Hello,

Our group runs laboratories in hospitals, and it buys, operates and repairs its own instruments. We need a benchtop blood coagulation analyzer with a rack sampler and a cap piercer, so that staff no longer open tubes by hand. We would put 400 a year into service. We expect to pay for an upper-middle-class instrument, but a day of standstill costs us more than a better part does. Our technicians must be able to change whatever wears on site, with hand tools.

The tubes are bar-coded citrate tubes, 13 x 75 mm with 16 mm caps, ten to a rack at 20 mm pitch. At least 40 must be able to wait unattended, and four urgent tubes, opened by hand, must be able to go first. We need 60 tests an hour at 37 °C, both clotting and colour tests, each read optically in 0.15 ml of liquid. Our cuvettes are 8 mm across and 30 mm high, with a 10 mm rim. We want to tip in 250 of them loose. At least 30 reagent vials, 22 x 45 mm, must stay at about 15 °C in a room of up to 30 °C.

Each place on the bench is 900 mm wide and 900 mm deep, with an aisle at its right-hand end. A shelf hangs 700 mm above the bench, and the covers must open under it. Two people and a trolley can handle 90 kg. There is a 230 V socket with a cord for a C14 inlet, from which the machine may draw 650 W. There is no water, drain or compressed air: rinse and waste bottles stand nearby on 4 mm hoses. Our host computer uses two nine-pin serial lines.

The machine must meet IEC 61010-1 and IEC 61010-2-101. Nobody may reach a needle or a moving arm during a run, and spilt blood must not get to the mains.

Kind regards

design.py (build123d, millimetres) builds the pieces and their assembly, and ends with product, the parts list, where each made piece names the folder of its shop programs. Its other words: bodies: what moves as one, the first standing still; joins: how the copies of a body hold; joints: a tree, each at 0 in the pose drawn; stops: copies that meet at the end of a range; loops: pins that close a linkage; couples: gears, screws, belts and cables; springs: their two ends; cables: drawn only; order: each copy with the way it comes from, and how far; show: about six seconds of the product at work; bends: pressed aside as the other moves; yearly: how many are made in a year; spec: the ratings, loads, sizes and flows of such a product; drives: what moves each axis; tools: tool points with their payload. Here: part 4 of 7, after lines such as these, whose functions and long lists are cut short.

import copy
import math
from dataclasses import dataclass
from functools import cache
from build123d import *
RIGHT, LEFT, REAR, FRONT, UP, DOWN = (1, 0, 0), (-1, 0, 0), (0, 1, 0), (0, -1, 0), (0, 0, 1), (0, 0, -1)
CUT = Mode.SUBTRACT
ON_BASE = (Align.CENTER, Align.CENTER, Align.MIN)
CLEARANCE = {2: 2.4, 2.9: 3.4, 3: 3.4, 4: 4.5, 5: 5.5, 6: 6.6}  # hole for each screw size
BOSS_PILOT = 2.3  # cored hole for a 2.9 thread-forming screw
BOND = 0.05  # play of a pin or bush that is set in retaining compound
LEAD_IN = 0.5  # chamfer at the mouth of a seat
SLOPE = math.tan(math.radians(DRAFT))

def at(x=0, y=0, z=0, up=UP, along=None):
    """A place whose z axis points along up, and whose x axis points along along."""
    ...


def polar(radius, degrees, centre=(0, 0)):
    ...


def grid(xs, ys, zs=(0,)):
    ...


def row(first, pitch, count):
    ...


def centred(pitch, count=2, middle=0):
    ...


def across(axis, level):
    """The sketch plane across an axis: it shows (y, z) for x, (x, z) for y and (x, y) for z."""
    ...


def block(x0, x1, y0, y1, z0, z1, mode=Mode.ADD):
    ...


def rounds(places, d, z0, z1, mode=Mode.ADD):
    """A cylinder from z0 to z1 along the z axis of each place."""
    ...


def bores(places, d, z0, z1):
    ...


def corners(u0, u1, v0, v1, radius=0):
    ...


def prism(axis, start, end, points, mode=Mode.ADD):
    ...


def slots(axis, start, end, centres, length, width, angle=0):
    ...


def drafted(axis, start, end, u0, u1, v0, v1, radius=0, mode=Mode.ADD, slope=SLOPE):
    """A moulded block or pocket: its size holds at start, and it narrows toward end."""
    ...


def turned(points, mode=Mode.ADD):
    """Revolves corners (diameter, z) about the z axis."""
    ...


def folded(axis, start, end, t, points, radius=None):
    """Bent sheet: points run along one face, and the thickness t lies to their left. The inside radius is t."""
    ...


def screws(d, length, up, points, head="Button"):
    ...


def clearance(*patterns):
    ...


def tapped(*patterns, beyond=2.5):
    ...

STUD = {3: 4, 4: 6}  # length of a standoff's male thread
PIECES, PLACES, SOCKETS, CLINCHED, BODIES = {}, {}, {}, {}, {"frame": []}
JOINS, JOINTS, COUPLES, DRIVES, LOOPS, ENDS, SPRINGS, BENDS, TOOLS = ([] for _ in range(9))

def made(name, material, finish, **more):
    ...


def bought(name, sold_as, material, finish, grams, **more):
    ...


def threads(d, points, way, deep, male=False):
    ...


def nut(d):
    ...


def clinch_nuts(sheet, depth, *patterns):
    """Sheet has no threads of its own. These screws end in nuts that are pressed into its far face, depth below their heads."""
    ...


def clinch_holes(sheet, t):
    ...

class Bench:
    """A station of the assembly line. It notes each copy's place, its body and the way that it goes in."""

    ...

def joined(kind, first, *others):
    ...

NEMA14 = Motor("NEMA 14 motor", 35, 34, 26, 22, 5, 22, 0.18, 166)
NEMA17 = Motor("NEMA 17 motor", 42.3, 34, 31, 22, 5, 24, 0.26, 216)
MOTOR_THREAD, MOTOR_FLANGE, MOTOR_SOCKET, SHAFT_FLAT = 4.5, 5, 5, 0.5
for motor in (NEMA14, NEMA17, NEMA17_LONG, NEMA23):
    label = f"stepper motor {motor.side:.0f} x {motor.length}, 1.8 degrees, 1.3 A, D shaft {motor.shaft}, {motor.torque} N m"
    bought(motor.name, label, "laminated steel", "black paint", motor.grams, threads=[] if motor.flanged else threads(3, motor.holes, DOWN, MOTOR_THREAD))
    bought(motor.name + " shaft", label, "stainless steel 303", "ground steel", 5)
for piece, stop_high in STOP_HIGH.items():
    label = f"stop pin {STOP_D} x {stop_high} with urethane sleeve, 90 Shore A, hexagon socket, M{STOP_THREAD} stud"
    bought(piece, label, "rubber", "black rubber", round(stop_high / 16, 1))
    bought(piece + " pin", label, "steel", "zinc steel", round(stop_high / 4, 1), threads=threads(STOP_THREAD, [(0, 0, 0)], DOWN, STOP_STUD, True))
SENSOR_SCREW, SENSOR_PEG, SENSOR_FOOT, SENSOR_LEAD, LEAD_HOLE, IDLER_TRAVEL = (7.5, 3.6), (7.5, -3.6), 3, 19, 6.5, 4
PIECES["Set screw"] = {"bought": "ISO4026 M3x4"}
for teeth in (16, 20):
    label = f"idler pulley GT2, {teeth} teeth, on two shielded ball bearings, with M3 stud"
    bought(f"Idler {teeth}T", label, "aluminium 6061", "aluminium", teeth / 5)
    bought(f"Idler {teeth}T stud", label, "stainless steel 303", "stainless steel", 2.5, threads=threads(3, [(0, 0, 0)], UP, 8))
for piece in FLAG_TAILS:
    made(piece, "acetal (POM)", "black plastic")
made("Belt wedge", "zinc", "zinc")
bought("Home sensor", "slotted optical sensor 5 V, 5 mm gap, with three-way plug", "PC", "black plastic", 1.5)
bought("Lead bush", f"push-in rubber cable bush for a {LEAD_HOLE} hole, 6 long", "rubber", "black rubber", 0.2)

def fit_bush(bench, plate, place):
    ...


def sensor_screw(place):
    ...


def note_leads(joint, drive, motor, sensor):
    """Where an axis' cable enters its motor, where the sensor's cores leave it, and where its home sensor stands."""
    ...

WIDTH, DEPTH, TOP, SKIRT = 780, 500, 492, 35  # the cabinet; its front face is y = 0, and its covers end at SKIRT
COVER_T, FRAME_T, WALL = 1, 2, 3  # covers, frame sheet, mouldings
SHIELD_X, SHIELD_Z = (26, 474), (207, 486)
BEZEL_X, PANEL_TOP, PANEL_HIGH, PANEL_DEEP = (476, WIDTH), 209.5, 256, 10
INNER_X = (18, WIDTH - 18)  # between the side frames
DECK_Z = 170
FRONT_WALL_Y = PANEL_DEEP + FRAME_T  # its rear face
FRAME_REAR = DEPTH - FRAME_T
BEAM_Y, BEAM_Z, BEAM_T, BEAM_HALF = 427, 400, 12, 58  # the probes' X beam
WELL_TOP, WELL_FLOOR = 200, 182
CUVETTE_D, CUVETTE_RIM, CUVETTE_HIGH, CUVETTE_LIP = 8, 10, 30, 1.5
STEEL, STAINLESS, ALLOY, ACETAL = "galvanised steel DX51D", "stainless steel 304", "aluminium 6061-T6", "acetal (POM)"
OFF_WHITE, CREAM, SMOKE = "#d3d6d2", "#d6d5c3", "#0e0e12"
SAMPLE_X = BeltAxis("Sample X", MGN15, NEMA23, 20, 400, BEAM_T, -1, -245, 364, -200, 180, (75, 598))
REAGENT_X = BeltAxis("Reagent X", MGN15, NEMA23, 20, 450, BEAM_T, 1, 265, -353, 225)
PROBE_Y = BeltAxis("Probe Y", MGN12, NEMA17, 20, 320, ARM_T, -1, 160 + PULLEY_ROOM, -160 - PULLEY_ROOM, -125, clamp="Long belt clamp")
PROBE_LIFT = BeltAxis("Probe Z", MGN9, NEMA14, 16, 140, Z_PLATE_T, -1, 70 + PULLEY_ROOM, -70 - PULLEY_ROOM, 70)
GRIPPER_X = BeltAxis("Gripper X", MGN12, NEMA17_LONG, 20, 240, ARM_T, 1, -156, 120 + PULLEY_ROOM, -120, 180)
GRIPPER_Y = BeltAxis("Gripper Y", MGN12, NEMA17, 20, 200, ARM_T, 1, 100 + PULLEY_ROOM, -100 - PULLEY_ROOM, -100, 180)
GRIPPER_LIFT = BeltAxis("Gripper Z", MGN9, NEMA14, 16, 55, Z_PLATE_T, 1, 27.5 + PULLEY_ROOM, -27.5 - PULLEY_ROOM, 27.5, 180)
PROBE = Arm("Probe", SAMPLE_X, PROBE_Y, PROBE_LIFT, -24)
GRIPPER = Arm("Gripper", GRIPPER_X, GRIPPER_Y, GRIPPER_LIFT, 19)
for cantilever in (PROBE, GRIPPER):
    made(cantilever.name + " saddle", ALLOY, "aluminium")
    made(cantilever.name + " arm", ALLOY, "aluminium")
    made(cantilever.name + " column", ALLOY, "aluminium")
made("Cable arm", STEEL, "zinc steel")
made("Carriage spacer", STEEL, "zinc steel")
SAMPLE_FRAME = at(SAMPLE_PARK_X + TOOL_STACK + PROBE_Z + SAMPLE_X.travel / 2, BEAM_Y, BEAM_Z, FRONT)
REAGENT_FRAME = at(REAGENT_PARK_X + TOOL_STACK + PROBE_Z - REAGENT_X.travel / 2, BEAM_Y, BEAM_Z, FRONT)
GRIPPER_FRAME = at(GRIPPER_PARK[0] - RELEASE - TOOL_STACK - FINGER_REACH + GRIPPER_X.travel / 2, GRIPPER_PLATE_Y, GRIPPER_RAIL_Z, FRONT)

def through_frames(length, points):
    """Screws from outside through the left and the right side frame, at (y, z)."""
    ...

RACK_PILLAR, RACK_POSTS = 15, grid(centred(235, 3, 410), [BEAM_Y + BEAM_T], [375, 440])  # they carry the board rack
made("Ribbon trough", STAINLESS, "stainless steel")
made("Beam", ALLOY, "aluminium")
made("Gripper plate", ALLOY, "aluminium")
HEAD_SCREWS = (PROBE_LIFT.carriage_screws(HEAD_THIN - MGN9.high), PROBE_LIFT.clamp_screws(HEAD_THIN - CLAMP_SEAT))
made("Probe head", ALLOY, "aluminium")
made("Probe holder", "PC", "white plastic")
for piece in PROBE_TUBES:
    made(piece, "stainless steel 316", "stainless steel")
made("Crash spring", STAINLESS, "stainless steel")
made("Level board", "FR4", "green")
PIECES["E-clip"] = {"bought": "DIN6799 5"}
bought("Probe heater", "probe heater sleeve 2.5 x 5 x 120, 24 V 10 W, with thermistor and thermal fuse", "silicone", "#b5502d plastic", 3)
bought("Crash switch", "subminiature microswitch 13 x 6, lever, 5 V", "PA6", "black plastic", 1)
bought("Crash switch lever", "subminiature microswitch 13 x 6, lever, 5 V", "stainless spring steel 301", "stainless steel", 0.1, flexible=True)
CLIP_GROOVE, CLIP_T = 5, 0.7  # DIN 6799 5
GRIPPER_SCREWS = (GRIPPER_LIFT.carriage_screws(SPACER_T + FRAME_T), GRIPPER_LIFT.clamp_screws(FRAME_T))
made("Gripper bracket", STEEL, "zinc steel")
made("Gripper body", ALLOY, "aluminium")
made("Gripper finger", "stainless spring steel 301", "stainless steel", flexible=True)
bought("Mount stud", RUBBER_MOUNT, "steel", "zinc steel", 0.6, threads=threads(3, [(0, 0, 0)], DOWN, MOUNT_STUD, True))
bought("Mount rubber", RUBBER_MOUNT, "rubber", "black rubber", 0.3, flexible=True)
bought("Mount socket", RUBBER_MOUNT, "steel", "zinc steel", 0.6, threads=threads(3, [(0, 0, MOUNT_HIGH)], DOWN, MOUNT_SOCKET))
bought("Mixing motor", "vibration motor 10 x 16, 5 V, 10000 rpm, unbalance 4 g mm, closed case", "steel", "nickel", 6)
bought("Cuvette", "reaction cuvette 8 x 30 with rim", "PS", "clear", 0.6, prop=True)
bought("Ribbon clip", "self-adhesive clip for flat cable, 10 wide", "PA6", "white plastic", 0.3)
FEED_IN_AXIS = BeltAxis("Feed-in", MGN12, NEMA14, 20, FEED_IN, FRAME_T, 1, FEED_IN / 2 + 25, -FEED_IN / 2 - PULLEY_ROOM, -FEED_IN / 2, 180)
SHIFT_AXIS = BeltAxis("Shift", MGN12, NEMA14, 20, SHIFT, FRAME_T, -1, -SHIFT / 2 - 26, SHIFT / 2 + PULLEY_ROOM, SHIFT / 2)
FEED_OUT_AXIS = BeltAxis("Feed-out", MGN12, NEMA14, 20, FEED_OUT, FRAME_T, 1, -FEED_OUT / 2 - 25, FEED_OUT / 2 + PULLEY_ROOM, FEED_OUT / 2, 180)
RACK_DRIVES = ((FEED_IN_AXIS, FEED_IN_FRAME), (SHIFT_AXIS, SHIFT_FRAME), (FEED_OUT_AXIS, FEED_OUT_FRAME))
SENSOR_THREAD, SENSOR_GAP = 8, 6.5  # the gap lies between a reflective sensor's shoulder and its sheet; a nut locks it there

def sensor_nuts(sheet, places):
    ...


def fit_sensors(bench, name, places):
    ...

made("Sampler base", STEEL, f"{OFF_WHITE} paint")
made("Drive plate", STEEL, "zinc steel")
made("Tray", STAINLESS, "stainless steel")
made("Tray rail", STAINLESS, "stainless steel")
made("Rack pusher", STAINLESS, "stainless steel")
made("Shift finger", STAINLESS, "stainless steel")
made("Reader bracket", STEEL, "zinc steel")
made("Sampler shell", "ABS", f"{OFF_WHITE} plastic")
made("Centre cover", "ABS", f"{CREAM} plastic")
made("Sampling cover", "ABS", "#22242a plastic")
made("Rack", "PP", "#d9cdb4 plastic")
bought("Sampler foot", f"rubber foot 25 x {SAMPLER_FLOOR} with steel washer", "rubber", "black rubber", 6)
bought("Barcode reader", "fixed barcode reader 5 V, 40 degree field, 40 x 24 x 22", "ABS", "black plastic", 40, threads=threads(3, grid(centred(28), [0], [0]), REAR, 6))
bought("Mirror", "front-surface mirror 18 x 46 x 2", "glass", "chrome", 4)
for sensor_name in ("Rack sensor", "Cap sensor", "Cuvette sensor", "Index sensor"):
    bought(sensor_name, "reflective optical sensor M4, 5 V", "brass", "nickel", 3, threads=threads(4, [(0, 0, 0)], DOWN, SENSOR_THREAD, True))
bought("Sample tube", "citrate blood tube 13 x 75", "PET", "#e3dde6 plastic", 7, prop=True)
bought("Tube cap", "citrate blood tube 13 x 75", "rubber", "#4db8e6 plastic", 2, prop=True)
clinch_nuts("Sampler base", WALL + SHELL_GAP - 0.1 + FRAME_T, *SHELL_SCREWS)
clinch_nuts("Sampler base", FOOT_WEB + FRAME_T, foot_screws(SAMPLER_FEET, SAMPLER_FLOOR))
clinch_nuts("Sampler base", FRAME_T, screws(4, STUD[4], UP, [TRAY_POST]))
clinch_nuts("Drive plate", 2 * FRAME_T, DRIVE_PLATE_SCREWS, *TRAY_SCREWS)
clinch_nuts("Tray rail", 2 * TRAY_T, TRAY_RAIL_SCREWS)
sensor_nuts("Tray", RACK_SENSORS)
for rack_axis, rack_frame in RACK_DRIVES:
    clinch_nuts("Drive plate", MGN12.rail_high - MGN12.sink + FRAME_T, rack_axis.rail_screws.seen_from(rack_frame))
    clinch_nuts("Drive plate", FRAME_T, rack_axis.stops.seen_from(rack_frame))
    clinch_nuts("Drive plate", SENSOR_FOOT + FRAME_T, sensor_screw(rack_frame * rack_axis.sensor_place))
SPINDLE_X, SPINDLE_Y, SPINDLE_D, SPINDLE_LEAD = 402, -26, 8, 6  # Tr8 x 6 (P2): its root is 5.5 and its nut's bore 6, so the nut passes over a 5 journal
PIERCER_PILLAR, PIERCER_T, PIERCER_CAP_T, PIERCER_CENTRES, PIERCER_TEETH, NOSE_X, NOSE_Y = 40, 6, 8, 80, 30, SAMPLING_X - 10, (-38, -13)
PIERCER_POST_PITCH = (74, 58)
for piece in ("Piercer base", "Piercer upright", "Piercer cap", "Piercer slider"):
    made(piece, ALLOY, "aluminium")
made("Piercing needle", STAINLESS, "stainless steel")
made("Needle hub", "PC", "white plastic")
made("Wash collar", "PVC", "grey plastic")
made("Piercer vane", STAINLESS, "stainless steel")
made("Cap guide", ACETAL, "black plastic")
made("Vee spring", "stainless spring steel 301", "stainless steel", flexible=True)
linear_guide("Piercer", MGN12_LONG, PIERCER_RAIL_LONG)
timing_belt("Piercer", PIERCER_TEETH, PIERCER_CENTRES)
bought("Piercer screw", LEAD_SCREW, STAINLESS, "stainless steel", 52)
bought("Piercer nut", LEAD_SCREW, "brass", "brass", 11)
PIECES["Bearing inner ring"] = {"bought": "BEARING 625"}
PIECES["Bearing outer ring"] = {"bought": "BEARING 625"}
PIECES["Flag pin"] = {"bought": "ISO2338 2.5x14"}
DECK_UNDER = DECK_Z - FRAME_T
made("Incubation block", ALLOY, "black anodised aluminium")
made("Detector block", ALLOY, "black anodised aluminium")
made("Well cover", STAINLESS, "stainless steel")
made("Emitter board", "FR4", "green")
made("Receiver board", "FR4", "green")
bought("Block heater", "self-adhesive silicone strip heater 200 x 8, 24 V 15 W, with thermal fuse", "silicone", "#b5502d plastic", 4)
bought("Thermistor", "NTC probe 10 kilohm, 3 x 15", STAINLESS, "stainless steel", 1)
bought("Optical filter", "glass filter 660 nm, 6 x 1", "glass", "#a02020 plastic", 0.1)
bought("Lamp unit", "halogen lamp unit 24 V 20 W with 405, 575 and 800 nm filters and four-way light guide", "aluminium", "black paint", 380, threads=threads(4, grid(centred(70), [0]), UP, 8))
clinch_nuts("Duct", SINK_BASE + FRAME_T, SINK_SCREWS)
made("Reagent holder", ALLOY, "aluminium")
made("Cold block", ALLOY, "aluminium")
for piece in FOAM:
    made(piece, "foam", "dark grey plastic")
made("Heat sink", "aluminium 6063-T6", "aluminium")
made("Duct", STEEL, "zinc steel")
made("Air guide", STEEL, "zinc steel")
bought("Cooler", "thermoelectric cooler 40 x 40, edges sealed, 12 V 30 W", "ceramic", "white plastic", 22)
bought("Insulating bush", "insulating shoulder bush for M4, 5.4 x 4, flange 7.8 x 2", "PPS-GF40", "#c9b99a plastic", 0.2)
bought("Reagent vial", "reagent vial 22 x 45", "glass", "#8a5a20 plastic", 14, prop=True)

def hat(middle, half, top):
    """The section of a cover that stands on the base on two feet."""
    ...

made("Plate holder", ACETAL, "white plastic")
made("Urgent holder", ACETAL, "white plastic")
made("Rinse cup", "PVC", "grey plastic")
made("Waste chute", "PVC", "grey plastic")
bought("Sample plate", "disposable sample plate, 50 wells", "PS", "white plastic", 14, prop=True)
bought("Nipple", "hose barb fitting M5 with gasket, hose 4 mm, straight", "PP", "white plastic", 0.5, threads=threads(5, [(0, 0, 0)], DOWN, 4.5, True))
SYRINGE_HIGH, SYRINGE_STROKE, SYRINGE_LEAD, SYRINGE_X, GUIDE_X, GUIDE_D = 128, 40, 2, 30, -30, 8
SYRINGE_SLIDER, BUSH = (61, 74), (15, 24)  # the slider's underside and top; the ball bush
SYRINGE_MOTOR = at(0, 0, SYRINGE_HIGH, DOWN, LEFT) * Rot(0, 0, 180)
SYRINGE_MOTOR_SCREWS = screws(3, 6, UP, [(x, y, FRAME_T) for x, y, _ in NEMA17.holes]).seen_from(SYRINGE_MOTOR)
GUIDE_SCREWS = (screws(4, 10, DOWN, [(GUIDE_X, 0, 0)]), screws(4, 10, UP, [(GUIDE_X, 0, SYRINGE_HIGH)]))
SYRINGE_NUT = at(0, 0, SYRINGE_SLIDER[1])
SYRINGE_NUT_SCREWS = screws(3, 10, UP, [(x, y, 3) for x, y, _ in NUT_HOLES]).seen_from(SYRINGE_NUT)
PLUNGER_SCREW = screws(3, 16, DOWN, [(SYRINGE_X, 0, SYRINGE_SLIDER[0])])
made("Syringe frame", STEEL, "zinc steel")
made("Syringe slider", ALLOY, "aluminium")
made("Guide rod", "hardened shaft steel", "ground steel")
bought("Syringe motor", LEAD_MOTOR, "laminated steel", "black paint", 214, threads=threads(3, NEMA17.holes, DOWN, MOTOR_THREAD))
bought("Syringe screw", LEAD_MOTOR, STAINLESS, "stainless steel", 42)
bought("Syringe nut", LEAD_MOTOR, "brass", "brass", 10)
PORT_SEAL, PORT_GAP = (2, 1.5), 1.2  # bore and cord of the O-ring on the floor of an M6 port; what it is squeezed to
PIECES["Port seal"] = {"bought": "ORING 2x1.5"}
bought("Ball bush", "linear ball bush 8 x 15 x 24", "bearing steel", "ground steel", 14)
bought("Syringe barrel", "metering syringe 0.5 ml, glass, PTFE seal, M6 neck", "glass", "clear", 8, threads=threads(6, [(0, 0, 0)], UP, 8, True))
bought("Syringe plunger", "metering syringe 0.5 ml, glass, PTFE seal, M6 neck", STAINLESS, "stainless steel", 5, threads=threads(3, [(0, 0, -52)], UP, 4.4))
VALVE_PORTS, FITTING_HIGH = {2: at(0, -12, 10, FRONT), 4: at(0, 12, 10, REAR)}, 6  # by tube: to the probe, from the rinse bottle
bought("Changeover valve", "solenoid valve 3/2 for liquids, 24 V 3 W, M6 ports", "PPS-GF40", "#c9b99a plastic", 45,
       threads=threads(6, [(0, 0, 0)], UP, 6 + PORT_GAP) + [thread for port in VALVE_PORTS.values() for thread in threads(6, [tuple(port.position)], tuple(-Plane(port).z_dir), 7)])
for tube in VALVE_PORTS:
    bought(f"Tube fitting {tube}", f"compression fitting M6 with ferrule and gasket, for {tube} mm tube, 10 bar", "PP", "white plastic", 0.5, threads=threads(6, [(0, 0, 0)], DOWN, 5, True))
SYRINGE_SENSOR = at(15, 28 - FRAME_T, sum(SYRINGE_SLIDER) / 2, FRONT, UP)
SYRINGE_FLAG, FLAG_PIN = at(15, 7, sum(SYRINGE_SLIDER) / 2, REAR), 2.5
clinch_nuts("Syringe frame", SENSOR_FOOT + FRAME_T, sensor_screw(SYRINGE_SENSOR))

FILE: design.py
@cache
def make_tube_fitting(tube):
    with BuildPart() as fitting:
        with BuildSketch():
            RegularPolygon(4, 6, major_radius=False)
        extrude(amount=FITTING_HIGH)
        rounds([at()], 6, -5, 0)
        bores([at()], tube / 2, -5, FITTING_HIGH)
    return fitting.part


def syringe_pump(joint, place):
    bench, moving = Bench(joint + " unit", place), joint + " slide"
    fit_bush(bench, bench.put_sheet("Syringe frame"), SYRINGE_SENSOR * at(SENSOR_LEAD))
    bench.put("Home sensor", SYRINGE_SENSOR, FRONT)
    bench.drive(sensor_screw(SYRINGE_SENSOR))
    slider = bench.aside(joint + " slider", moving)
    name = slider.put("Syringe slider")
    joined("glue", name, slider.put("Ball bush", at(GUIDE_X, 0, sum(SYRINGE_SLIDER) / 2 - BUSH[1] / 2)))
    joined("glue", name, slider.put("Flag pin", SYRINGE_FLAG, REAR))
    slider.put("Guide rod", body="frame", travel=130)
    lead = slider.put("Syringe nut", SYRINGE_NUT)
    slider.drive(SYRINGE_NUT_SCREWS)
    bench.take(slider, FRONT)
    bench.drive(*GUIDE_SCREWS)
    case, screw = bench.put_unit(SYRINGE_MOTOR, "Syringe motor", ("Syringe screw", joint + " screw"), travel=130)
    bench.drive(SYRINGE_MOTOR_SCREWS)
    bench.put_unit(at(SYRINGE_X, 0, SYRINGE_HIGH - FRAME_T), "Syringe barrel", ("Syringe plunger", moving), way=None, path=[[0, 0, -9], [0, -60, 0]],
                   aside={copy_name: [0, 0, -12] for copy_name in BODIES[moving] if not copy_name.startswith("Syringe plunger")})
    bench.put("Port seal", at(SYRINGE_X, 0, SYRINGE_HIGH + 6 + PORT_GAP / 2), travel=20)
    bench.put("Changeover valve", at(SYRINGE_X, 0, SYRINGE_HIGH))
    for tube, port in VALVE_PORTS.items():
        bench.within(at(SYRINGE_X, 0, SYRINGE_HIGH) * port).put(f"Tube fitting {tube}", travel=15)
    bench.drive(PLUNGER_SCREW, body=moving)
    bench.joint(joint, "slide", moving, (GUIDE_X, 0, SYRINGE_SLIDER[1]), UP, range=[-SYRINGE_STROKE, 0])
    bench.joint(joint + " screw", "hinge", joint + " screw", (0, 0, SYRINGE_HIGH), UP)
    COUPLES.append({"follows": joint + " screw", "drive": joint, "ratio": -360 / SYRINGE_LEAD, "between": [screw, lead], "unit": True})
    note_leads(joint, bench.within(SYRINGE_MOTOR), NEMA17, bench.within(SYRINGE_SENSOR))
    DRIVES.append({"joint": joint, "by": [case, screw], "rated": 60, "peak": 120, "speed": 20})
    return bench


# ---------------------------------------------------------------- hopper, scoop, track and feeder
TRACK_X, TRACK_GAP, GROOVE_SLOPE = 685, 8.4, 24
# The feed wheel takes one cuvette from the queue into a notch, where it hangs by its rim, and holds back the rest. A quarter turn brings it to the gripper, whose fingers reach into the wheel's groove.
WHEEL_PLACE, WHEEL_D, WHEEL_PATH, WHEEL_HUB, NOTCHES = at(TRACK_X, 186, DECK_UNDER), 45, 18, 16, 4
WHEEL_Z = (9, 21, 34.5, 42.5, 44.5)  # over the motor's flange: the hub's end, the body's underside, both sides of the groove, the top
WHEEL_SET_SCREW = at(0, NEMA14.shaft / 2 - SHAFT_FLAT + 4, 15, REAR)
FEEDER_HALF, FEEDER_Z, FEEDER_BORE = 31.5, (FRAME_T, FRAME_T + 4, WELL_TOP - DECK_UNDER), WHEEL_D + 1  # underside, floor, top
TRACK_END, TRACK_ROOT = (WHEEL_PLACE.position.Y + FEEDER_BORE / 2, DECK_UNDER + WHEEL_Z[-1] + 1), (WHEEL_PLACE.position.Y + FEEDER_HALF + 1, 272)
TRACK_RUN_OUT = (36, 30)  # length and slope: the track flattens before the wheel
PIVOT, SCOOP_HUB, SCOOP_RADIUS, SCOOP_T, SCOOP_SWING, SCOOP_GROOVE = (316, 264), 36, 92, 14, 75, 30
SCOOP_LIP, HEEL_ANGLE, TAIL_ANGLE, CRANK_CENTRES, CRANK_PIN = polar(SCOOP_HUB, 90 + GROOVE_SLOPE, PIVOT), -40, -55, 32, 4
GROOVE_SLOPES = (GROOVE_SLOPE, GROOVE_SLOPE + SCOOP_SWING)  # the second cut clears the cuvettes at the top of the track while the scoop is down
CRANK_AT = polar(CRANK_CENTRES, TAIL_ANGLE - SCOOP_SWING / 2, PIVOT)
CRANK_PIN_AT = polar(CRANK_CENTRES * math.cos(math.radians(SCOOP_SWING / 2)), TAIL_ANGLE, PIVOT)
CRANK_ANGLE = math.degrees(math.atan2(CRANK_PIN_AT[1] - CRANK_AT[1], CRANK_PIN_AT[0] - CRANK_AT[0]))
CRANK_THROW, CRANK_T, TAIL_WIDE = math.dist(CRANK_AT, CRANK_PIN_AT), 6, 14
STAND_X, STAND_Y, STAND_TOP = TRACK_X + 17, (276, 408), 230
# The hopper's vee walls end just above the lowered scoop, so that every cuvette comes to lie on it. The filling shaft holds the rest back, so that the heap stays below the outlet over the hub.
# The last of them lie lengthwise in the level end of the trough, where the scoop's tip sinks into a pocket.
HOPPER_X, HOPPER_Y, HOPPER_TOP, HOPPER_WALL, HOPPER_SLOPES = (651, 761.5), (276, 424), 356, 2.5, (50, 38, 45)  # slopes: left, right, both ends
SLOT_HALF, SLOT_FRONT, POCKET_FRONT, SLOT_RADIUS, TROUGH_LOW = SCOOP_T / 2 + 1.2, 305, 372, SCOOP_RADIUS + 1.2, PIVOT[1] - 16
TROUGH_FALLS = (20, SCOOP_SWING - GROOVE_SLOPE)  # degrees: over the hub, and along the lowered scoop
HEAP_EDGE = polar(SLOT_RADIUS, -3, PIVOT)  # the rear wall follows the scoop's rim up to here, and then leans away
HOPPER_BEVEL = (310, 410)  # under the filling shaft the right rim is bevelled, so that no cuvette stands on it
# The stirrer swings with the scoop. Its curved blade comes up through the hopper's floor at each stroke, and breaks the bridges that cuvettes build in the filling shaft.
STIRRER_X, STIRRER_BAR, STIRRER_BLADE, STIRRER_ANGLES = (TRACK_X + SCOOP_T / 2, 730), (60, 76), (66, 88), (-28, -10, 68)  # foot and blade; their radii; the angles of bar, full blade and tip
STIRRER_PLACE = Pos(0, *PIVOT) * Rot(STIRRER_ANGLES[0], 0, 0)
STIRRER_SLOT, STIRRER_WAY = 6.5, (322, 406)  # in the floor: narrower than a cuvette, and long enough to lower the hopper over the blade


def trough_z(y, fall):
    """On a line that clears the hub by 1, and falls to the rear."""
    touch = polar(SCOOP_HUB + 1, 90 - fall, PIVOT)
    return touch[1] - math.tan(math.radians(fall)) * (y - touch[0])


HOPPER_TABS = [(STAND_Y[0] + 10, round(trough_z(STAND_Y[0] + 10, TROUGH_FALLS[0]) - 2.5)), (392, TROUGH_LOW - 2.5)]
CRANK_PLACE = at(STAND_X + FRAME_T, *CRANK_AT, LEFT, (0, *polar(1, CRANK_ANGLE)))
GEAR_MOTOR_PLACE = at(STAND_X + FRAME_T, *CRANK_AT, LEFT)
GEAR_MOTOR_HOLES = [(*polar(15.5, a), 0) for a in (30, 150, 270)]
GEAR_MOTOR_SCREWS = screws(3, 6, UP, [(x, y, FRAME_T) for x, y, _ in GEAR_MOTOR_HOLES]).seen_from(GEAR_MOTOR_PLACE)
PIVOT_SCREW = screws(4, 8, RIGHT, [(STAND_X + FRAME_T, PIVOT[0], PIVOT[1])])
STAND_SCREWS = screws(4, 6, UP, grid([STAND_X + 34], [STAND_Y[0] + 6, STAND_Y[1] - 8], [DECK_Z + FRAME_T]))
HOPPER_SCREWS = screws(2.9, 13, DOWN, [(STAND_X + 14, y, z - FRAME_T) for y, z in HOPPER_TABS], "Tapping")
STIRRER_SCREWS = screws(2.9, 13, RIGHT, grid([STIRRER_X[0] + FRAME_T], [sum(STIRRER_BAR) / 2], [-10, -19]), "Tapping").seen_from(STIRRER_PLACE)
TRACK_SCREWS = screws(3, 16, LEFT, [(TRACK_X - TRACK_GAP / 2 - FRAME_T, y, z) for y, z in ((226, 177), (265, 177), (265, 202))])
TRACK_FEET = screws(4, 12, DOWN, grid([TRACK_X], [235, 256], [DECK_UNDER]))
FEEDER_SCREWS = screws(3, 10, UP, [(x, y, FEEDER_Z[1]) for x, y, _ in NEMA14.holes]).seen_from(WHEEL_PLACE)
FEEDER_SENSORS = [at(*polar(FEEDER_HALF, angle), z, (*polar(1, angle), 0), UP) for angle, z in ((135, WHEEL_Z[1] - 2.5), (0, WHEEL_Z[1] + 5))]  # one sees a cuvette's foot go by, one the empty notches
TRACK_SENSOR = at(TRACK_X + TRACK_GAP / 2 + FRAME_T + SENSOR_GAP, 245, 225, RIGHT)
sensor_nuts("Right track", [TRACK_SENSOR])
made("Hopper", "ABS", "dark grey plastic")
made("Hopper stand", STEEL, "zinc steel")
made("Scoop", ACETAL, "white plastic")
made("Scoop pivot", "stainless steel 303", "stainless steel")
made("Stirrer", STAINLESS, "stainless steel")
made("Crank", ALLOY, "aluminium")
made("Left track", STAINLESS, "stainless steel")
made("Right track", STAINLESS, "stainless steel")
made("Feeder", ACETAL, "black plastic")
made("Feed wheel", ALLOY, "aluminium")
made("Track spacer", ALLOY, "aluminium")
GEAR_MOTOR = "gear motor 37 mm, 24 V, 15 rpm, 0.7 N m, D shaft 6"
bought("Gear motor", GEAR_MOTOR, "steel", "zinc steel", 163, threads=threads(3, GEAR_MOTOR_HOLES, DOWN, 5))
bought("Gear motor shaft", GEAR_MOTOR, "steel", "steel", 4.4)
PIECES["Crank pin"] = {"bought": "ISO2338 4x16"}


def hopper_plane(y, z, fall, dx=0, lean=0):
    """It falls to the rear, and leans to the right, by so many degrees."""
    return Plane((TRACK_X + dx, y, z), z_dir=(math.tan(math.radians(lean)), math.tan(math.radians(fall)), 1))


def hopper_body(inset):
    """A vee trough over the scoop. The room inside runs out at the top, and through the slot at the bottom."""
    (x0, x1), (y0, y1), (left, right, ends), wall = HOPPER_X, HOPPER_Y, HOPPER_SLOPES, HOPPER_WALL - inset
    floors, halves = [(SLOT_FRONT, trough_z(SLOT_FRONT, fall), fall) for fall in TROUGH_FALLS], []
    for floor in floors:
        with BuildPart() as trough:
            drafted("z", HOPPER_TOP, TROUGH_LOW - 10, x0 + inset, x1 - inset, y0 + inset, y1 - inset, 6 - inset)
            for bottom in (floor, (0, TROUGH_LOW, 0)):
                for side in ((0, 0), (-SLOT_HALF, left), (SLOT_HALF, -right)):
                    split(bisect_by=hopper_plane(*bottom, *side).offset(-wall))
            split(bisect_by=hopper_plane(*floors[0][:2], ends).offset(-wall))
        halves.append(trough.part)
    with BuildPart() as pocket:
        half = SLOT_HALF + 0.7 + wall
        drafted("z", floors[0][1] + 5, TROUGH_LOW - 40, TRACK_X - half, TRACK_X + half, POCKET_FRONT if wall else SLOT_FRONT, y1 - 6, slope=0.55 * SLOPE)
        if wall:
            split(bisect_by=hopper_plane(*floors[1]).offset(-wall))
    with BuildPart() as behind:
        y, z = HEAP_EDGE[0] + wall, HEAP_EDGE[1] - wall * math.tan(math.radians(ends / 2))
        prism("x", x0, x1, [(PIVOT[0], DECK_Z), (y + 20, DECK_Z), (y + 20, z + 20 * math.tan(math.radians(ends))), (y, z), (PIVOT[0], z)])
        bores([at(0, *PIVOT, RIGHT)], 2 * math.dist((y, z), PIVOT), x0, x1)
    with BuildPart() as body:
        add([*halves, pocket.part])
        add(behind.part, mode=CUT)
    return body.part


@cache
def hopper_outside():
    with BuildPart() as body:
        add(hopper_body(0))
        for place in HOPPER_SCREWS.places:
            with Locations(place * at(0, 0, -24)):
                Cone(3.6, 3.2, 24 - FRAME_T, align=ON_BASE)
        bores(HOPPER_SCREWS.places, BOSS_PILOT, -19, 0)
    return body.part


def make_hopper():
    with BuildPart() as hopper:
        add(hopper_outside())
        add(hopper_body(HOPPER_WALL), mode=CUT)
        prism("y", *HOPPER_BEVEL, [(HOPPER_X[1] - 1, HOPPER_TOP), (HOPPER_X[1] - 3, HOPPER_TOP), (HOPPER_X[1] - 3, HOPPER_TOP - 8)], CUT)
        drafted("z", HOPPER_TOP - 20, PIVOT[1], *centred(STIRRER_SLOT, 2, STIRRER_X[1] + FRAME_T / 2), *STIRRER_WAY, 2, CUT, 0.55 * SLOPE)
    return hopper.part


def ring_sector(radii, start, end):
    """A sketch of a piece of ring about the scoop's pivot, between two angles."""
    with BuildSketch() as sector:
        with BuildLine():
            arcs = [CenterArc(PIVOT, radius, start, end - start) for radius in radii]
            for k in (0, 1):
                Line(arcs[0] @ k, arcs[1] @ k)
        make_face()
    return sector.sketch


def make_hopper_stand():
    with BuildPart() as stand:
        for y, z in HOPPER_TABS:
            folded("y", y - 10, y + 10, FRAME_T, [(STAND_X + 22, z), (STAND_X, z), (STAND_X, STAND_TOP)])
        folded("y", *STAND_Y, FRAME_T, [(STAND_X, STAND_TOP), (STAND_X, DECK_Z), (STAND_X + 42, DECK_Z)])
        prism("x", STAND_X, STAND_X + FRAME_T, [(STAND_Y[0] + 10, STAND_TOP), (PIVOT[0] + 22, STAND_TOP), (PIVOT[0] + 22, PIVOT[1] + 8, 3), (STAND_Y[0] + 10, PIVOT[1] + 8)])
        with BuildSketch(across("x", STAND_X)) as way:  # for the stirrer's bar
            add(ring_sector((STIRRER_BAR[0] - 2, STIRRER_BAR[1] + 2.5), STIRRER_ANGLES[0] - SCOOP_SWING - 4.5, STIRRER_ANGLES[0] + 3))
            fillet(way.sketch_local.vertices(), 2)
        extrude(amount=FRAME_T, mode=CUT)
        bores([GEAR_MOTOR_PLACE], 12.2, 0, FRAME_T)
        bores([(p.position.X, p.position.Y, DECK_Z) for p in HOPPER_SCREWS.places], 8, 0, FRAME_T)  # for the driver
        clearance(GEAR_MOTOR_SCREWS, PIVOT_SCREW, STAND_SCREWS, HOPPER_SCREWS)
    return stand.part


def make_scoop():
    """Raised: its groove, in which cuvettes hang by their rims, is in line with the track. The crank pin runs in its tail."""
    lip, tip = SCOOP_LIP, polar(math.sqrt(SCOOP_RADIUS ** 2 - SCOOP_HUB ** 2), GROOVE_SLOPE, SCOOP_LIP)
    heel, tail = polar(SCOOP_RADIUS, HEEL_ANGLE, PIVOT), polar(CRANK_CENTRES + CRANK_THROW, TAIL_ANGLE, PIVOT)
    tangent = math.degrees(math.atan2(heel[1] - tail[1], heel[0] - tail[0]) - math.acos(TAIL_WIDE / 2 / math.dist(heel, tail)))
    with BuildPart() as scoop:
        with BuildSketch(across("x", TRACK_X - SCOOP_T / 2)) as blade:
            with BuildLine():
                Polyline(heel, polar(TAIL_WIDE / 2, tangent, tail), tail, PIVOT, lip, tip)
                ThreePointArc(tip, polar(SCOOP_RADIUS, 20, PIVOT), heel)
            make_face()
            with Locations(PIVOT):
                Circle(SCOOP_HUB)
            with Locations(polar(CRANK_CENTRES, TAIL_ANGLE, PIVOT)):
                SlotCenterToCenter(2 * CRANK_THROW, TAIL_WIDE, rotation=TAIL_ANGLE)
            fillet([v for v in blade.sketch_local.vertices() if abs(math.dist((v.X, v.Y), PIVOT) - SCOOP_HUB) < 0.01 and v.Y < PIVOT[1]], 4.5)
            with Locations(polar(CRANK_CENTRES, TAIL_ANGLE, PIVOT)):
                SlotCenterToCenter(2 * CRANK_THROW + 1, CRANK_PIN + 0.1, rotation=TAIL_ANGLE, mode=CUT)
        extrude(amount=SCOOP_T)
        bores([at(TRACK_X, *PIVOT, RIGHT)], 6, -SCOOP_T, SCOOP_T)
        bores(STIRRER_SCREWS.places, BOSS_PILOT, -FRAME_T - SCOOP_T, 0)
        with Locations(*[Pos(TRACK_X, *polar(SCOOP_HUB, 90 + slope, PIVOT)) * Rot(slope, 0, 0) for slope in GROOVE_SLOPES]):
            Box(TRACK_GAP, 3 * SCOOP_RADIUS, 2 * SCOOP_GROOVE, mode=CUT)
    return scoop.part


def make_stirrer():
    """A foot on the scoop's heel, a bar through the stand, and the blade."""
    (foot, x), (root, full, tip), neck = STIRRER_X, STIRRER_ANGLES, 6
    with BuildPart() as bar:
        folded("y", *STIRRER_BAR, FRAME_T, [(x, neck), (x, 0), (foot, 0), (foot, -24)])
        prism("x", x, x + FRAME_T, [*[(radius, neck) for radius in STIRRER_BAR], *[polar(radius, full - root) for radius in STIRRER_BLADE[::-1]]])
    with BuildPart() as stirrer:
        add(STIRRER_PLACE * bar.part)
        with BuildSketch(across("x", x)) as blade:
            add(ring_sector(STIRRER_BLADE, full, tip))
            fillet(blade.sketch_local.vertices().sort_by(Axis.Y)[-2:], 4)
        extrude(amount=FRAME_T)
        clearance(STIRRER_SCREWS)
    return stirrer.part


PIVOT_PLACE, PIVOT_COLLAR = at(STAND_X, *PIVOT, LEFT), STAND_X - TRACK_X - SCOOP_T / 2 - 0.2


def make_scoop_pivot():
    groove = PIVOT_COLLAR + SCOOP_T + 0.4
    with BuildPart() as pin:
        turned([(4, 0), (10, 0), (10, PIVOT_COLLAR), (5.92, PIVOT_COLLAR), (5.92, groove), (CLIP_GROOVE, groove), (CLIP_GROOVE, groove + 0.8), (5.92, groove + 0.8), (5.92, groove + 2.5), (5, groove + 3), (0, groove + 3), (0, 9), (4, 9)])
    return pin.part


CRANK_Z = FRAME_T + 2.5


def make_crank():
    with BuildPart() as crank:
        with BuildSketch(Plane.XY.offset(CRANK_Z)):
            with Locations((CRANK_THROW / 2 - 1.5, 0)):
                RectangleRounded(CRANK_THROW + 12, 15, 4)
            Circle(3, mode=CUT)
            with Locations((CRANK_THROW, 0)):
                Circle((CRANK_PIN + BOND) / 2, mode=CUT)
        extrude(amount=CRANK_T)
        bores([at(0, 0, CRANK_Z + CRANK_T / 2, REAR)], 3, 0, 8)
    return crank.part


def make_gear_motor():
    with BuildPart() as motor:
        turned([(6.1, 2), (12, 2), (12, 0), (37, 0), (37, -24), (33, -24), (33, -52, 2), (0, -52), (0, -10), (6.1, -10)])
        bores(GEAR_MOTOR_HOLES, 3, -5, 0)
    return motor.part


def make_gear_motor_shaft():
    with BuildPart() as shaft:
        rounds([at()], 6, -9.8, 11)
        block(-3, 3, 3 - SHAFT_FLAT, 3, 3, 11, CUT)
    return shaft.part


def track(side):
    """One of the two flat rails down which the cuvettes slide, hanging by their rims. Both are bolted to the spacer, which sets their gap."""
    x, (y, z), (front, rear) = TRACK_X + side * TRACK_GAP / 2, TRACK_END, TRACK_ROOT
    mouth = [polar(SCOOP_HUB + 3, 165, PIVOT), polar(SCOOP_HUB + 1, 140, PIVOT)]  # it lies below the line of the scoop's groove
    with BuildPart() as rail:
        prism("x", min(x, x + side * FRAME_T), max(x, x + side * FRAME_T), [(y, WELL_TOP + 1), (front, WELL_TOP + 1, 1), (front, DECK_Z + 1), (rear, DECK_Z + 1), (rear, 220), *mouth, (*polar(*TRACK_RUN_OUT, TRACK_END), 60), (y, z)])
        clearance(TRACK_SCREWS)
        if side > 0:
            clinch_holes("Right track", FRAME_T)
    return rail.part


def make_left_track():
    return track(-1)


def make_right_track():
    return track(1)


def make_track_spacer():
    front, rear = TRACK_ROOT
    with BuildPart() as spacer:
        prism("x", TRACK_X - TRACK_GAP / 2, TRACK_X + TRACK_GAP / 2, [(front, DECK_Z), (rear, DECK_Z), (rear, DECK_Z + 43, 1), (front, DECK_Z + 11, 1)])
        clearance(TRACK_SCREWS)
        tapped(TRACK_FEET)
    return spacer.part


@cache
def feed_wheel_blank():
    (low, body, floor, roof, top), bore = WHEEL_Z, NEMA14.shaft + 0.1
    with BuildPart() as blank:
        turned([(bore + 2 * LEAD_IN, low), (WHEEL_HUB, low), (WHEEL_HUB, body), (WHEEL_D, body), (WHEEL_D, floor), (WHEEL_HUB, floor), (WHEEL_HUB, roof), (WHEEL_D, roof), (WHEEL_D, top), (bore, top), (bore, low + LEAD_IN)])
    return blank.part


def make_feed_wheel():
    half, rim = TRACK_GAP / 2, WHEEL_D / 2
    with BuildPart() as notch:
        rounds([(WHEEL_PATH, 0)], TRACK_GAP, WHEEL_Z[1], WHEEL_Z[-1])
        flank = [(WHEEL_PATH, half), (rim - 1.5, half), (rim, half + 1)]
        prism("z", WHEEL_Z[1], WHEEL_Z[-1], [*flank, *[(x, -y) for x, y in flank[::-1]]])
    with BuildPart() as wheel:
        add(feed_wheel_blank())
        with PolarLocations(0, NOTCHES):
            add(notch.part, mode=CUT)
        bores([WHEEL_SET_SCREW], 3, -5, WHEEL_HUB / 2)
    return wheel.part


def make_feeder():
    """It guards the wheel. Its rear gate takes the cuvettes in, and has a flare that swings a trailing foot into its notch; its left gate lets the gripper draw one out."""
    (low, floor, top), half = FEEDER_Z, TRACK_GAP / 2 + 0.4
    with BuildPart() as feeder:
        with BuildSketch(across("z", low)):
            RegularPolygon(FEEDER_HALF, 8, major_radius=False, rotation=22.5)
        extrude(amount=top - low)
        bores([at()], FEEDER_BORE, floor, top)
        bores([at()], NEMA14.pilot + 2, low, floor)
        prism("z", floor, top, [(half, 0), (half, FEEDER_HALF), (-half, FEEDER_HALF), (-half, 27), (-13, 18), (-13, 0)], CUT)
        block(-FEEDER_HALF, 0, -CUVETTE_RIM / 2, CUVETTE_RIM / 2, floor, top, CUT)
        clearance(FEEDER_SCREWS.seen_from(WHEEL_PLACE.inverse()))
        bores(FEEDER_SENSORS, 4, -10, 0)
    return feeder.part


def fit_feeder(deck):
    bench, wheel = deck.within(WHEEL_PLACE), "feed wheel"
    case, shaft = bench.put_unit(at(), NEMA14.name, (NEMA14.name + " shaft", wheel), way=DOWN)
    bench.put("Feeder")
    deck.drive(FEEDER_SCREWS)
    bench.put("Feed wheel", body=wheel)
    bench.put("Set screw", WHEEL_SET_SCREW, REAR, wheel, travel=40)
    for name, place in zip(("Cuvette sensor", "Index sensor"), FEEDER_SENSORS):
        bench.within(place).put(name, travel=20)
    bench.joint(wheel, "hinge", wheel, (0, 0, WHEEL_Z[0]), UP)
    note_leads(wheel, bench, NEMA14, bench.within(FEEDER_SENSORS[1]))
    DRIVES.append({"joint": wheel, "by": [case, shaft], "rated": NEMA14.torque / 2, "peak": NEMA14.torque, "speed": 180})
    rails = Bench("track unit")
    rails.put("Track spacer")
    rails.put("Left track", way=LEFT)
    rails.put_sheet("Right track", RIGHT)
    rails.drive(TRACK_SCREWS)
    rails.put_all(nut(3), [place * at(0, 0, -TRACK_GAP - 2 * FRAME_T, DOWN) for place in TRACK_SCREWS.places], RIGHT, travel=20)
    fit_sensors(rails, "Cuvette sensor", [TRACK_SENSOR])
    deck.take(rails)
    deck.drive(TRACK_FEET)


def hopper_unit():
    bench = Bench("hopper unit")
    bench.put("Hopper stand")
    case, shaft = bench.step([bench.lay("Gear motor", GEAR_MOTOR_PLACE), bench.lay("Gear motor shaft", CRANK_PLACE, "crank")], RIGHT)
    bench.drive(GEAR_MOTOR_SCREWS)
    crank = bench.within(CRANK_PLACE, "crank")
    arm = crank.put("Crank")
    crank.put("Set screw", at(0, 3 - SHAFT_FLAT + 4, CRANK_Z + CRANK_T / 2, REAR), REAR, travel=12)
    joined("glue", arm, crank.put("Crank pin", at(CRANK_THROW, 0, CRANK_Z)))
    pivot = bench.put("Scoop pivot", PIVOT_PLACE, LEFT)
    bench.drive(PIVOT_SCREW)
    bench.put("Scoop", way=LEFT, body="scoop")
    joined("snap", bench.put("E-clip", PIVOT_PLACE * at(0, 0, PIVOT_COLLAR + SCOOP_T + 0.45), FRONT, travel=15), pivot)
    bench.put("Stirrer", way=None, body="scoop", path=[[0, -6, 10], [0, 0, 80]])
    bench.drive(STIRRER_SCREWS, body="scoop")
    bench.put("Hopper", way=None, path=[[0, 12, 8], [0, 0, 120]])
    bench.drive(HOPPER_SCREWS)
    bench.joint("crank", "hinge", "crank", (STAND_X, *CRANK_AT), RIGHT)
    bench.joint("scoop", "hinge", "scoop", (TRACK_X, *PIVOT), RIGHT)
    LOOPS.append({"between": ["scoop", "crank"], "type": "slot", "at": [TRACK_X + 3, *CRANK_PIN_AT], "axis": list(RIGHT), "along": [0, *polar(1, TAIL_ANGLE)]})
    DRIVES.append({"joint": "crank", "by": [case, shaft], "rated": 0.7, "peak": 1.4, "speed": 90})
    return bench

# ---------------------------------------------------------------- air, waste and supplies, under the deck
COMPRESSOR_AT, COMPRESSOR_HALF, COMPRESSOR_TOP = (660, 372), 62, 150
COMPRESSOR_SCREWS = screws(4, 8, UP, grid(centred(96, 2, COMPRESSOR_AT[0]), centred(110, 2, COMPRESSOR_AT[1]), [SKIRT + 4]))
COMPRESSOR_COVER_SCREWS = screws(4, 6, UP, grid(centred(2 * COMPRESSOR_HALF + 20, 2, COMPRESSOR_AT[0]), centred(100, 2, COMPRESSOR_AT[1]), [SKIRT + FRAME_T]))
# Two like manifolds of four valves. One drains the reagent holder, the sample cup, the wash collar and the reagent cup; one feeds the jets of the needle hub and of the other three.
SERVED = {"drain": ("holder", "sample", "needle", "reagent"), "rinse": ("hub", "sample", "needle", "reagent")}
MANIFOLDS = {"drain": at(459, 170, SKIRT), "rinse": at(459, 260, SKIRT)}
MANIFOLD_HALF, MANIFOLD_HIGH, VALVES, VALVE_BORE, GALLERY_D, GALLERY_Z = 45, 22, centred(22, 4), 10, 4.2, 7
MANIFOLD_SCREWS = screws(4, 12, DOWN, grid(centred(78), [9], [-FRAME_T]))
MANIFOLD_PORTS = [at(x, -15, 14.5, FRONT) for x in VALVES] + [at(MANIFOLD_HALF, 0, GALLERY_Z, RIGHT)]
GALLERY_END = at(-MANIFOLD_HALF, 0, GALLERY_Z, LEFT)  # the gallery is drilled from both ends, and this one is plugged
REGULATOR_PLACE, REGULATOR_HOLES = at(490, 390, SKIRT), grid(centred(26), [0])
REGULATOR_SCREWS = screws(4, 6, DOWN, [(x, y, -FRAME_T) for x, y, _ in REGULATOR_HOLES]).seen_from(REGULATOR_PLACE)
REGULATOR_PORTS = [at(18, 0, 14, RIGHT), at(-18, 0, 14, LEFT), at(0, -12, 14, FRONT)]  # in, out, gauge
# The trap stands behind a pane in the right side. Its cap pulls off, and the jar screws off its stud by hand.
TRAP_PLACE, TRAP_D, TRAP_BORE, TRAP_HIGH, TRAP_FLOOR, TRAP_THREAD = at(716, 89, SKIRT), 50, 42, 66, 14, 10.5
TRAP_PORTS, FLOAT_PLACE = [at(*polar(12.5, a), TRAP_HIGH + 4) for a in (120, 240, 0)], at(0, 0, TRAP_HIGH - 12)
TRAP_WINDOW = (52, 126, 46, 140)  # y, y, z, z
PANE_SCREWS = screws(4, 8, RIGHT, grid([WIDTH + WALL], centred(88, 2, TRAP_PLACE.position.Y), [sum(TRAP_WINDOW[2:]) / 2 + 22]))
WASTE_Y, WASTE_HALF, WASTE_HANDLE = 200, 55, (WIDTH + 0.5, WIDTH + 14, 14)  # the handle: from, to, and the depth of its lip
WASTE_BOX, WASTE_Z = (588, WIDTH - 1, WASTE_Y - WASTE_HALF, WASTE_Y + WASTE_HALF), (48, 129)
WASTE_SHELF_SCREWS = screws(4, 6, UP, grid([610, 720], centred(2 * WASTE_HALF + 26, 2, WASTE_Y), [SKIRT + FRAME_T]))
SUPPLY_24, SUPPLY_5 = at(106, 350, SKIRT, UP, REAR), at(106, 160, SKIRT, UP, REAR)
SUPPLY_24_HOLES, SUPPLY_5_HOLES = grid(centred(150), centred(50)), grid(centred(74), centred(62))
SUPPLY_SCREWS = (screws(4, 6, DOWN, [(x, y, -FRAME_T) for x, y, _ in SUPPLY_24_HOLES]).seen_from(SUPPLY_24), screws(3, 6, DOWN, [(x, y, -FRAME_T) for x, y, _ in SUPPLY_5_HOLES]).seen_from(SUPPLY_5))
SUPPLY_COVER_SCREWS = screws(4, 6, LEFT, grid([INNER_X[0] - FRAME_T], [140, 300, 440], [141]))
SUPPLY_ROOF = ((INNER_X[0], 132), (175, 125))  # (x, z) of its two edges
# Earth: each wire has its own tag on its own stud, on a bare pad, under a toothed washer and a nut. On the base: from the inlet, to the supplies, to the rear panel.
BASE_STUDS, PANEL_STUD = [at(x, 476, SKIRT - FRAME_T) for x in row(60, 36, 3)], at(50, DEPTH, 100, FRONT, DOWN)
PIERCER_STANDS = [at(SPINDLE_X, SPINDLE_Y + PIERCER_CENTRES) * Rot(0, 0, angle) for angle in (0, 180)]
PIERCER_STAND_SCREWS = screws(4, 6, UP, grid([58], centred(46), [SKIRT + FRAME_T]))
clinch_nuts("Piercer stand", 2 * FRAME_T, screws(4, STUD[4], UP, grid([PIERCER_POST_PITCH[0] / 2], centred(PIERCER_POST_PITCH[1]), [DECK_Z])))
clinch_nuts("Supply cover", FRAME_T + COVER_T, SUPPLY_COVER_SCREWS)
made("Piercer stand", STEEL, "zinc steel")
made("Supply cover", STEEL, "zinc steel")
made("Trap pane", "acrylic", "clear")
made("Compressor cover", STEEL, "zinc steel")
made("Manifold", "PVC", "grey plastic")
made("Trap chamber", "acrylic", "clear")
made("Trap cap", "PVC", "grey plastic")
made("Waste box", "PP", f"{OFF_WHITE} plastic")
made("Waste shelf", STEEL, "zinc steel")
bought("Compressor", "twin-head diaphragm compressor 24 V 90 W, pressure and vacuum, on rubber mounts", "aluminium", "aluminium", 4200)
for duty in MANIFOLDS:
    bought(duty.capitalize() + " valve", "screw-in solenoid valve 2/2 for liquids, 24 V 3 W, M6, with flange gasket", "PPS-GF40", "black plastic", 40, threads=threads(6, [(0, 0, 0)], DOWN, 6, True))
bought("Blanking plug", "blanking plug M5 with gasket", "PP", "white plastic", 0.3, threads=threads(5, [(0, 0, 0)], DOWN, 4.5, True))
bought("Relief regulator", "relief regulator for air, set to 1 bar, 30 l/min, M5 ports", "aluminium", "aluminium", 70,
       threads=threads(4, REGULATOR_HOLES, UP, 6) + [thread for port in REGULATOR_PORTS for thread in threads(5, [tuple(port.position)], tuple(-Plane(port).z_dir), 6)])
bought("Pressure sensor", "pressure sensor 0 to 2 bar, 5 V, M5", "PBT-GF30", "black plastic", 8, threads=threads(5, [(0, 0, 0)], DOWN, 4.5, True))
bought("Float switch", "miniature float switch, reed contact 5 V 0.1 A, M5", "PP", "white plastic", 4, threads=threads(5, [(0, 0, 0)], UP, 16, True))
bought("Toothed washer", "toothed lock washer DIN 6797 A 4.3", "spring steel", "zinc steel", 0.2)
bought("Vacuum sensor", "vacuum sensor 0 to 760 mmHg, 5 V, M5", "PBT-GF30", "black plastic", 8, threads=threads(5, [(0, 0, 0)], DOWN, 4.5, True))
bought("Motor supply", "enclosed power supply 24 V 600 W, 25 A, 225 x 124 x 41", "aluminium", "aluminium", 980, threads=threads(4, SUPPLY_24_HOLES, UP, 5))
bought("Logic supply", "enclosed power supply 5 V 50 W, 10 A, 99 x 82 x 30", "aluminium", "aluminium", 230, threads=threads(3, SUPPLY_5_HOLES, UP, 5))
bought("Earth tag", "ring terminal M4 for 1.5 mm2", "brass", "tin", 0.6)
PIECES["Trap seal"] = {"bought": "ORING 38x2.5"}


def make_compressor():
    with BuildPart() as pump:
        prism("z", 0, 4, corners(-55, 55, -65, 65, 6))
        rounds(grid(centred(50), centred(90)), 18, 4, 16)  # rubber mounts
        block(-36, 36, -60, 60, 16, 22)
        rounds([at(0, 0, 56, REAR)], 72, -50, 50)
        for side in (-1, 1):  # pressure head and vacuum head
            prism("z", 24, 104, corners(-34, 34, side * 50, side * 92, 6))
            rounds([at(-34, side * 71, 94, LEFT)], 6, 0, 12)
        bores(grid(centred(96), centred(110)), CLEARANCE[4], 0, 4)
    return pump.part


def hose_ways(x):
    """In line with the compressor's two ports."""
    return [at(x, y, SKIRT + 94, LEFT) for y in centred(142, 2, COMPRESSOR_AT[1])]


def make_compressor_cover():
    x, y = COMPRESSOR_AT
    with BuildPart() as cover:
        folded("y", y - 92, y + 92, FRAME_T, hat(x, COMPRESSOR_HALF, COMPRESSOR_TOP))
        slots("x", x, WIDTH, grid(centred(14, 11, y), [95]), 60, 5, 90)
        bores(hose_ways(x - COMPRESSOR_HALF), 12, -FRAME_T, 0)
        clearance(COMPRESSOR_COVER_SCREWS)
    return cover.part


def make_manifold():
    """Each valve's nose presses an O-ring on the floor of its bore. Open, it joins the front port to the gallery below, which leads to a bottle."""
    with BuildPart() as manifold:
        block(-MANIFOLD_HALF, MANIFOLD_HALF, -15, 15, 0, MANIFOLD_HIGH)
        bores(grid(VALVES, [0], [MANIFOLD_HIGH]), 6, -VALVE_BORE, 0)
        bores(grid(VALVES, [0], [MANIFOLD_HIGH]), 2.5, -15, 0)
        bores([*MANIFOLD_PORTS, GALLERY_END], 5, -7, 0)
        bores(MANIFOLD_PORTS[:-1], 2.5, -15, 0)
        bores([GALLERY_END], GALLERY_D, -2 * MANIFOLD_HALF, 0)
        tapped(MANIFOLD_SCREWS)
    return manifold.part


def make_blanking_plug():
    with BuildPart() as plug:
        with BuildSketch():
            RegularPolygon(4, 6, major_radius=False)
        extrude(amount=3)
        rounds([at()], 5, -4.5, 0)
    return plug.part


def make_relief_regulator():
    """What the rinse bottle doesn't take, it blows off through its bonnet."""
    with BuildPart() as regulator:
        block(-18, 18, -12, 12, 0, 24)
        turned([(0, 24), (22, 24), (22, 44), (16, 48), (16, 58, 2), (0, 58)])
        bores(REGULATOR_PORTS, 5, -6, 0)
        bores(REGULATOR_PORTS, 3, -18, 0)
        bores(REGULATOR_HOLES, 4, 0, 6)
    return regulator.part


def make_float_switch():
    """It stops the compressor when 25 ml have come over into the trap."""
    with BuildPart() as switch:
        turned([(0, -27), (8, -27), (8, -26), (4, -26), (4, -25.5), (15, -25.5, 1), (15, -14, 1), (4, -14), (4, -3), (9, -3), (9, 0), (5, 0), (5, 16), (0, 16)])
    return switch.part


def make_trap_pane():
    y0, y1, z0, z1 = TRAP_WINDOW
    with BuildPart() as pane:
        prism("x", WIDTH, WIDTH + WALL, corners(y0 - 13, y1 + 13, z0 - 4, z1 + 4, 5))
        clearance(PANE_SCREWS)
    return pane.part


def make_piercer_stand():
    """Two of these tie the piercer's posts, and the deck's front edge, to the base."""
    with BuildPart() as stand:
        folded("y", -36, 36, FRAME_T, [*hat(0, 48, DECK_UNDER)[:3], (28, DECK_UNDER)])
        clinch_holes("Piercer stand", FRAME_T)
        clearance(PIERCER_STAND_SCREWS)
    return stand.part


def make_supply_cover():
    """A roof over both supplies, their terminals and the mains inlet. It sheds a leak from the syringes to the right of them; its rear lip stands against the panel."""
    (x0, z0), (x1, z1) = SUPPLY_ROOF
    edge, back = FRAME_REAR - 5, FRAME_REAR - 0.3 - COVER_T
    with BuildPart() as lip:
        folded("x", FLANGE + 3, x1 - x0 - 5, COVER_T, [(edge, 0), (back + COVER_T, 0), (back + COVER_T, 12)])
    with BuildPart() as roof:
        folded("y", 104, edge, COVER_T, [(INNER_X[0], 148), *SUPPLY_ROOF, (x1, 114)])
        add(at(x0, 0, z0, (z0 - z1, 0, x1 - x0), (x1 - x0, 0, z1 - z0)) * lip.part)
        clinch_holes("Supply cover", COVER_T)
    return roof.part


@cache
def make_drain_valve():
    with BuildPart() as valve:
        turned([(0, PORT_GAP - VALVE_BORE), (4, PORT_GAP - VALVE_BORE), (4, -6), (6, -6), (6, 0), (14, 0), (14, 5), (20, 5), (20, 34, 2), (0, 34)])
    return valve.part


def make_trap_chamber():
    with BuildPart() as jar:
        turned([(4, 0), (TRAP_D - 1, 0), (TRAP_D, 0.5), (TRAP_D, TRAP_HIGH), (TRAP_BORE + 1.5, TRAP_HIGH), (TRAP_BORE, TRAP_HIGH - 2), (TRAP_BORE, TRAP_FLOOR), (0, TRAP_FLOOR), (0, TRAP_THREAD), (4, TRAP_THREAD)])
    return jar.part


TRAP_SEAL, TRAP_SEAL_Z = 38, TRAP_HIGH - 7
TRAP_GROOVE = TRAP_SEAL + 0.2  # the O-ring is stretched into it


def make_trap_cap():
    plug = TRAP_BORE - 0.2
    with BuildPart() as cap:
        turned([(0, TRAP_HIGH - 12), (plug - 1, TRAP_HIGH - 12), (plug, TRAP_HIGH - 11.5), (plug, TRAP_SEAL_Z - 1.7), (TRAP_GROOVE, TRAP_SEAL_Z - 1.7), (TRAP_GROOVE, TRAP_SEAL_Z + 1.7),
                (plug, TRAP_SEAL_Z + 1.7), (plug, TRAP_HIGH), (TRAP_D, TRAP_HIGH), (TRAP_D, TRAP_HIGH + 4), (0, TRAP_HIGH + 4)])
        bores([*TRAP_PORTS, at(0, 0, TRAP_HIGH + 4)], 5, -16, 0)
    return cap.part


@cache
def make_air_sensor():
    with BuildPart() as sensor:
        turned([(0, -4.5), (5, -4.5), (5, 0), (14, 0), (14, 22, 2), (0, 22)])
    return sensor.part


@cache
def waste_box_body(inset):
    x0, x1, y0, y1 = WASTE_BOX
    with BuildPart() as body:
        drafted("z", WASTE_Z[1], WASTE_Z[0] + inset, x0 + inset, x1 - inset, y0 + inset, y1 - inset, 8 - inset)
        fillet(body.edges().group_by(Axis.Z)[0], 4 - inset)
    return body.part


@cache
def waste_box_outside():
    """Its handle is wider than the window, so that the box goes in one way only."""
    (root, tip, lip), top, half = WASTE_HANDLE, WASTE_Z[1], WASTE_HALF + 4
    with BuildPart() as box:
        add(waste_box_body(0))
        block(WASTE_BOX[1] - 1, root + 1, WASTE_BOX[2] + 8, WASTE_BOX[3] - 8, top - 2, top)
        drafted("z", top, top - lip, root, tip, WASTE_Y - half, WASTE_Y + half, 2)
        drafted("z", top - lip, top - 2, root - 1, tip - 2, WASTE_Y - half + 2, WASTE_Y + half - 2, 0.8, CUT)
    return box.part


def make_waste_box():
    with BuildPart() as box:
        add(waste_box_outside())
        add(waste_box_body(2), mode=CUT)
    return box.part


def make_waste_shelf():
    with BuildPart() as shelf:
        folded("x", WASTE_BOX[0] - 2, 740, FRAME_T, hat(WASTE_Y, WASTE_HALF + 3, WASTE_Z[0]))
        clearance(WASTE_SHELF_SCREWS)
    return shelf.part


def make_supply(long, wide, high, ends, holes, d):
    with BuildPart() as supply:
        block(-long / 2, long / 2, -wide / 2, wide / 2, 0, high)
        block(long / 2 - 17, long / 2, 2 - wide / 2, wide / 2 - 2, 18, high, CUT)
        for y in centred(9.5, ends + 1):
            block(long / 2 - 14, long / 2 - 1, y - 0.7, y + 0.7, 18, 26)  # barriers between the terminals
        for y in centred(9, int(wide / 12)):
            block(12 - long / 2, long / 2 - 30, y - 2, y + 2, high - 1, high, CUT)
        bores(holes, d, 0, 5)
    return supply.part


def make_earth_tag():
    with BuildPart() as tag:
        rounds([at()], 8, 0, 1)
        block(0, 14, -2, 2, 0, 1)
        bores([at()], 4.3, 0, 1)
    return tag.part


def fit_earth_tags(bench, studs):
    for stud in studs:
        for name, z in (("Earth tag", 0), ("Toothed washer", 1), (nut(4), 1.5)):
            bench.within(stud).put(name, at(0, 0, FRAME_T + z), travel=20)


# ---------------------------------------------------------------- the chassis
BASE_X, BASE_Y, PLINTH_Z, FLANGE = (10, WIDTH - 10), (8, DEPTH - 6), 19, 20
FEET = grid([41, WIDTH - 41], [42, 470])
FRAME_TOP, PARTITION_X, PARTITION_Y = TOP - COVER_T, 572, (100, 484)
RAIL_Y, RAIL_Z = (44, 84), (478, SHIELD_Z[1])  # the bar that carries the shield's hinges
RACK_PLATE_Y = BEAM_Y + BEAM_T + RACK_PILLAR + FRAME_T  # its rear face: the boards face the rear cover
FRAME_FEET = [screws(4, 6, UP, grid([x], [80, 270, 420], [SKIRT + FRAME_T])) for x in (INNER_X[0] + 10, INNER_X[1] - 10)]
FRONT_WALL_SCREWS = through_frames(6, [(25, 60), (25, 140)])
DECK_SCREWS = through_frames(6, [(y, DECK_Z - 12) for y in (60, 280, 470)])
RAIL_SCREWS = through_frames(12, [(y, sum(RAIL_Z) / 2) for y in (RAIL_Y[0] + 8, RAIL_Y[1] - 8)])
RACK_PLATE_SCREWS = screws(4, 6, REAR, [(x, RACK_PLATE_Y, z) for x, _, z in RACK_POSTS])
PARTITION_FEET = screws(4, 6, UP, grid([PARTITION_X - 12], [120, 460], [SKIRT + FRAME_T]))
PARTITION_TOPS = screws(4, 6, UP, grid([PARTITION_X - 12], [120, 410], [DECK_Z]))
SIDE_PILLARS, PILLAR = [(32, 75), (450, 70), (110, 430), (390, 430)], 15
SIDE_COVER_SCREWS = [screws(4, 6, way, [(x, y, z) for y, z in SIDE_PILLARS]) for way, x in ((LEFT, 0), (RIGHT, WIDTH))]
TOP_COVER_SCREWS = screws(4, 6, UP, grid([8, WIDTH - 8], [130, 440], [TOP]))
REAR_X = (INNER_X[0] + 9, INNER_X[1] - 9)
REAR_PANEL_SCREWS = screws(4, 6, REAR, grid(REAR_X, [DEPTH], [55, 150]))
REAR_COVER_SCREWS = screws(4, 6, REAR, grid(REAR_X, [FRAME_REAR + COVER_T], [190, 325, 460]))
PANEL_SCREWS = (screws(2.9, 8, REAR, grid([45, 200, 355], [FRONT_WALL_Y], [55, 180]), "Tapping"),
                screws(2.9, 8, REAR, grid([390, 735], [FRONT_WALL_Y], [55, 180]) + [(500, FRONT_WALL_Y, 236), (700, FRONT_WALL_Y, 236)], "Tapping"))
BUTTON_AT, BUTTON_SIDE, BUTTON_HOLE = (739, 226), 23, 19
PLUG_AT = (692, 114)  # the sampler's plug in the right front panel
DISPLAY_FEET = screws(4, 6, REAR, grid([530, 670], [FRONT_WALL_Y + FRAME_T], [238]))
DISPLAY_TOPS = screws(4, 8, UP, grid([530, 670], [RAIL_Y[0] + 8], [RAIL_Z[1] + FRAME_T]))
REED_PLACES = {"shield": at(80, FRONT_WALL_Y, 199, REAR), "door": at(240, FRONT_WALL_Y, 199, REAR)}
MAGNET_OFFSET, MAGNET_Z = 8, PANEL_TOP + 7  # each magnet faces one end of its reed: over the middle it has no field along it
REED_SCREWS = [screws(3, 10, UP, grid(centred(14), [0], [6])).seen_from(place) for place in REED_PLACES.values()]
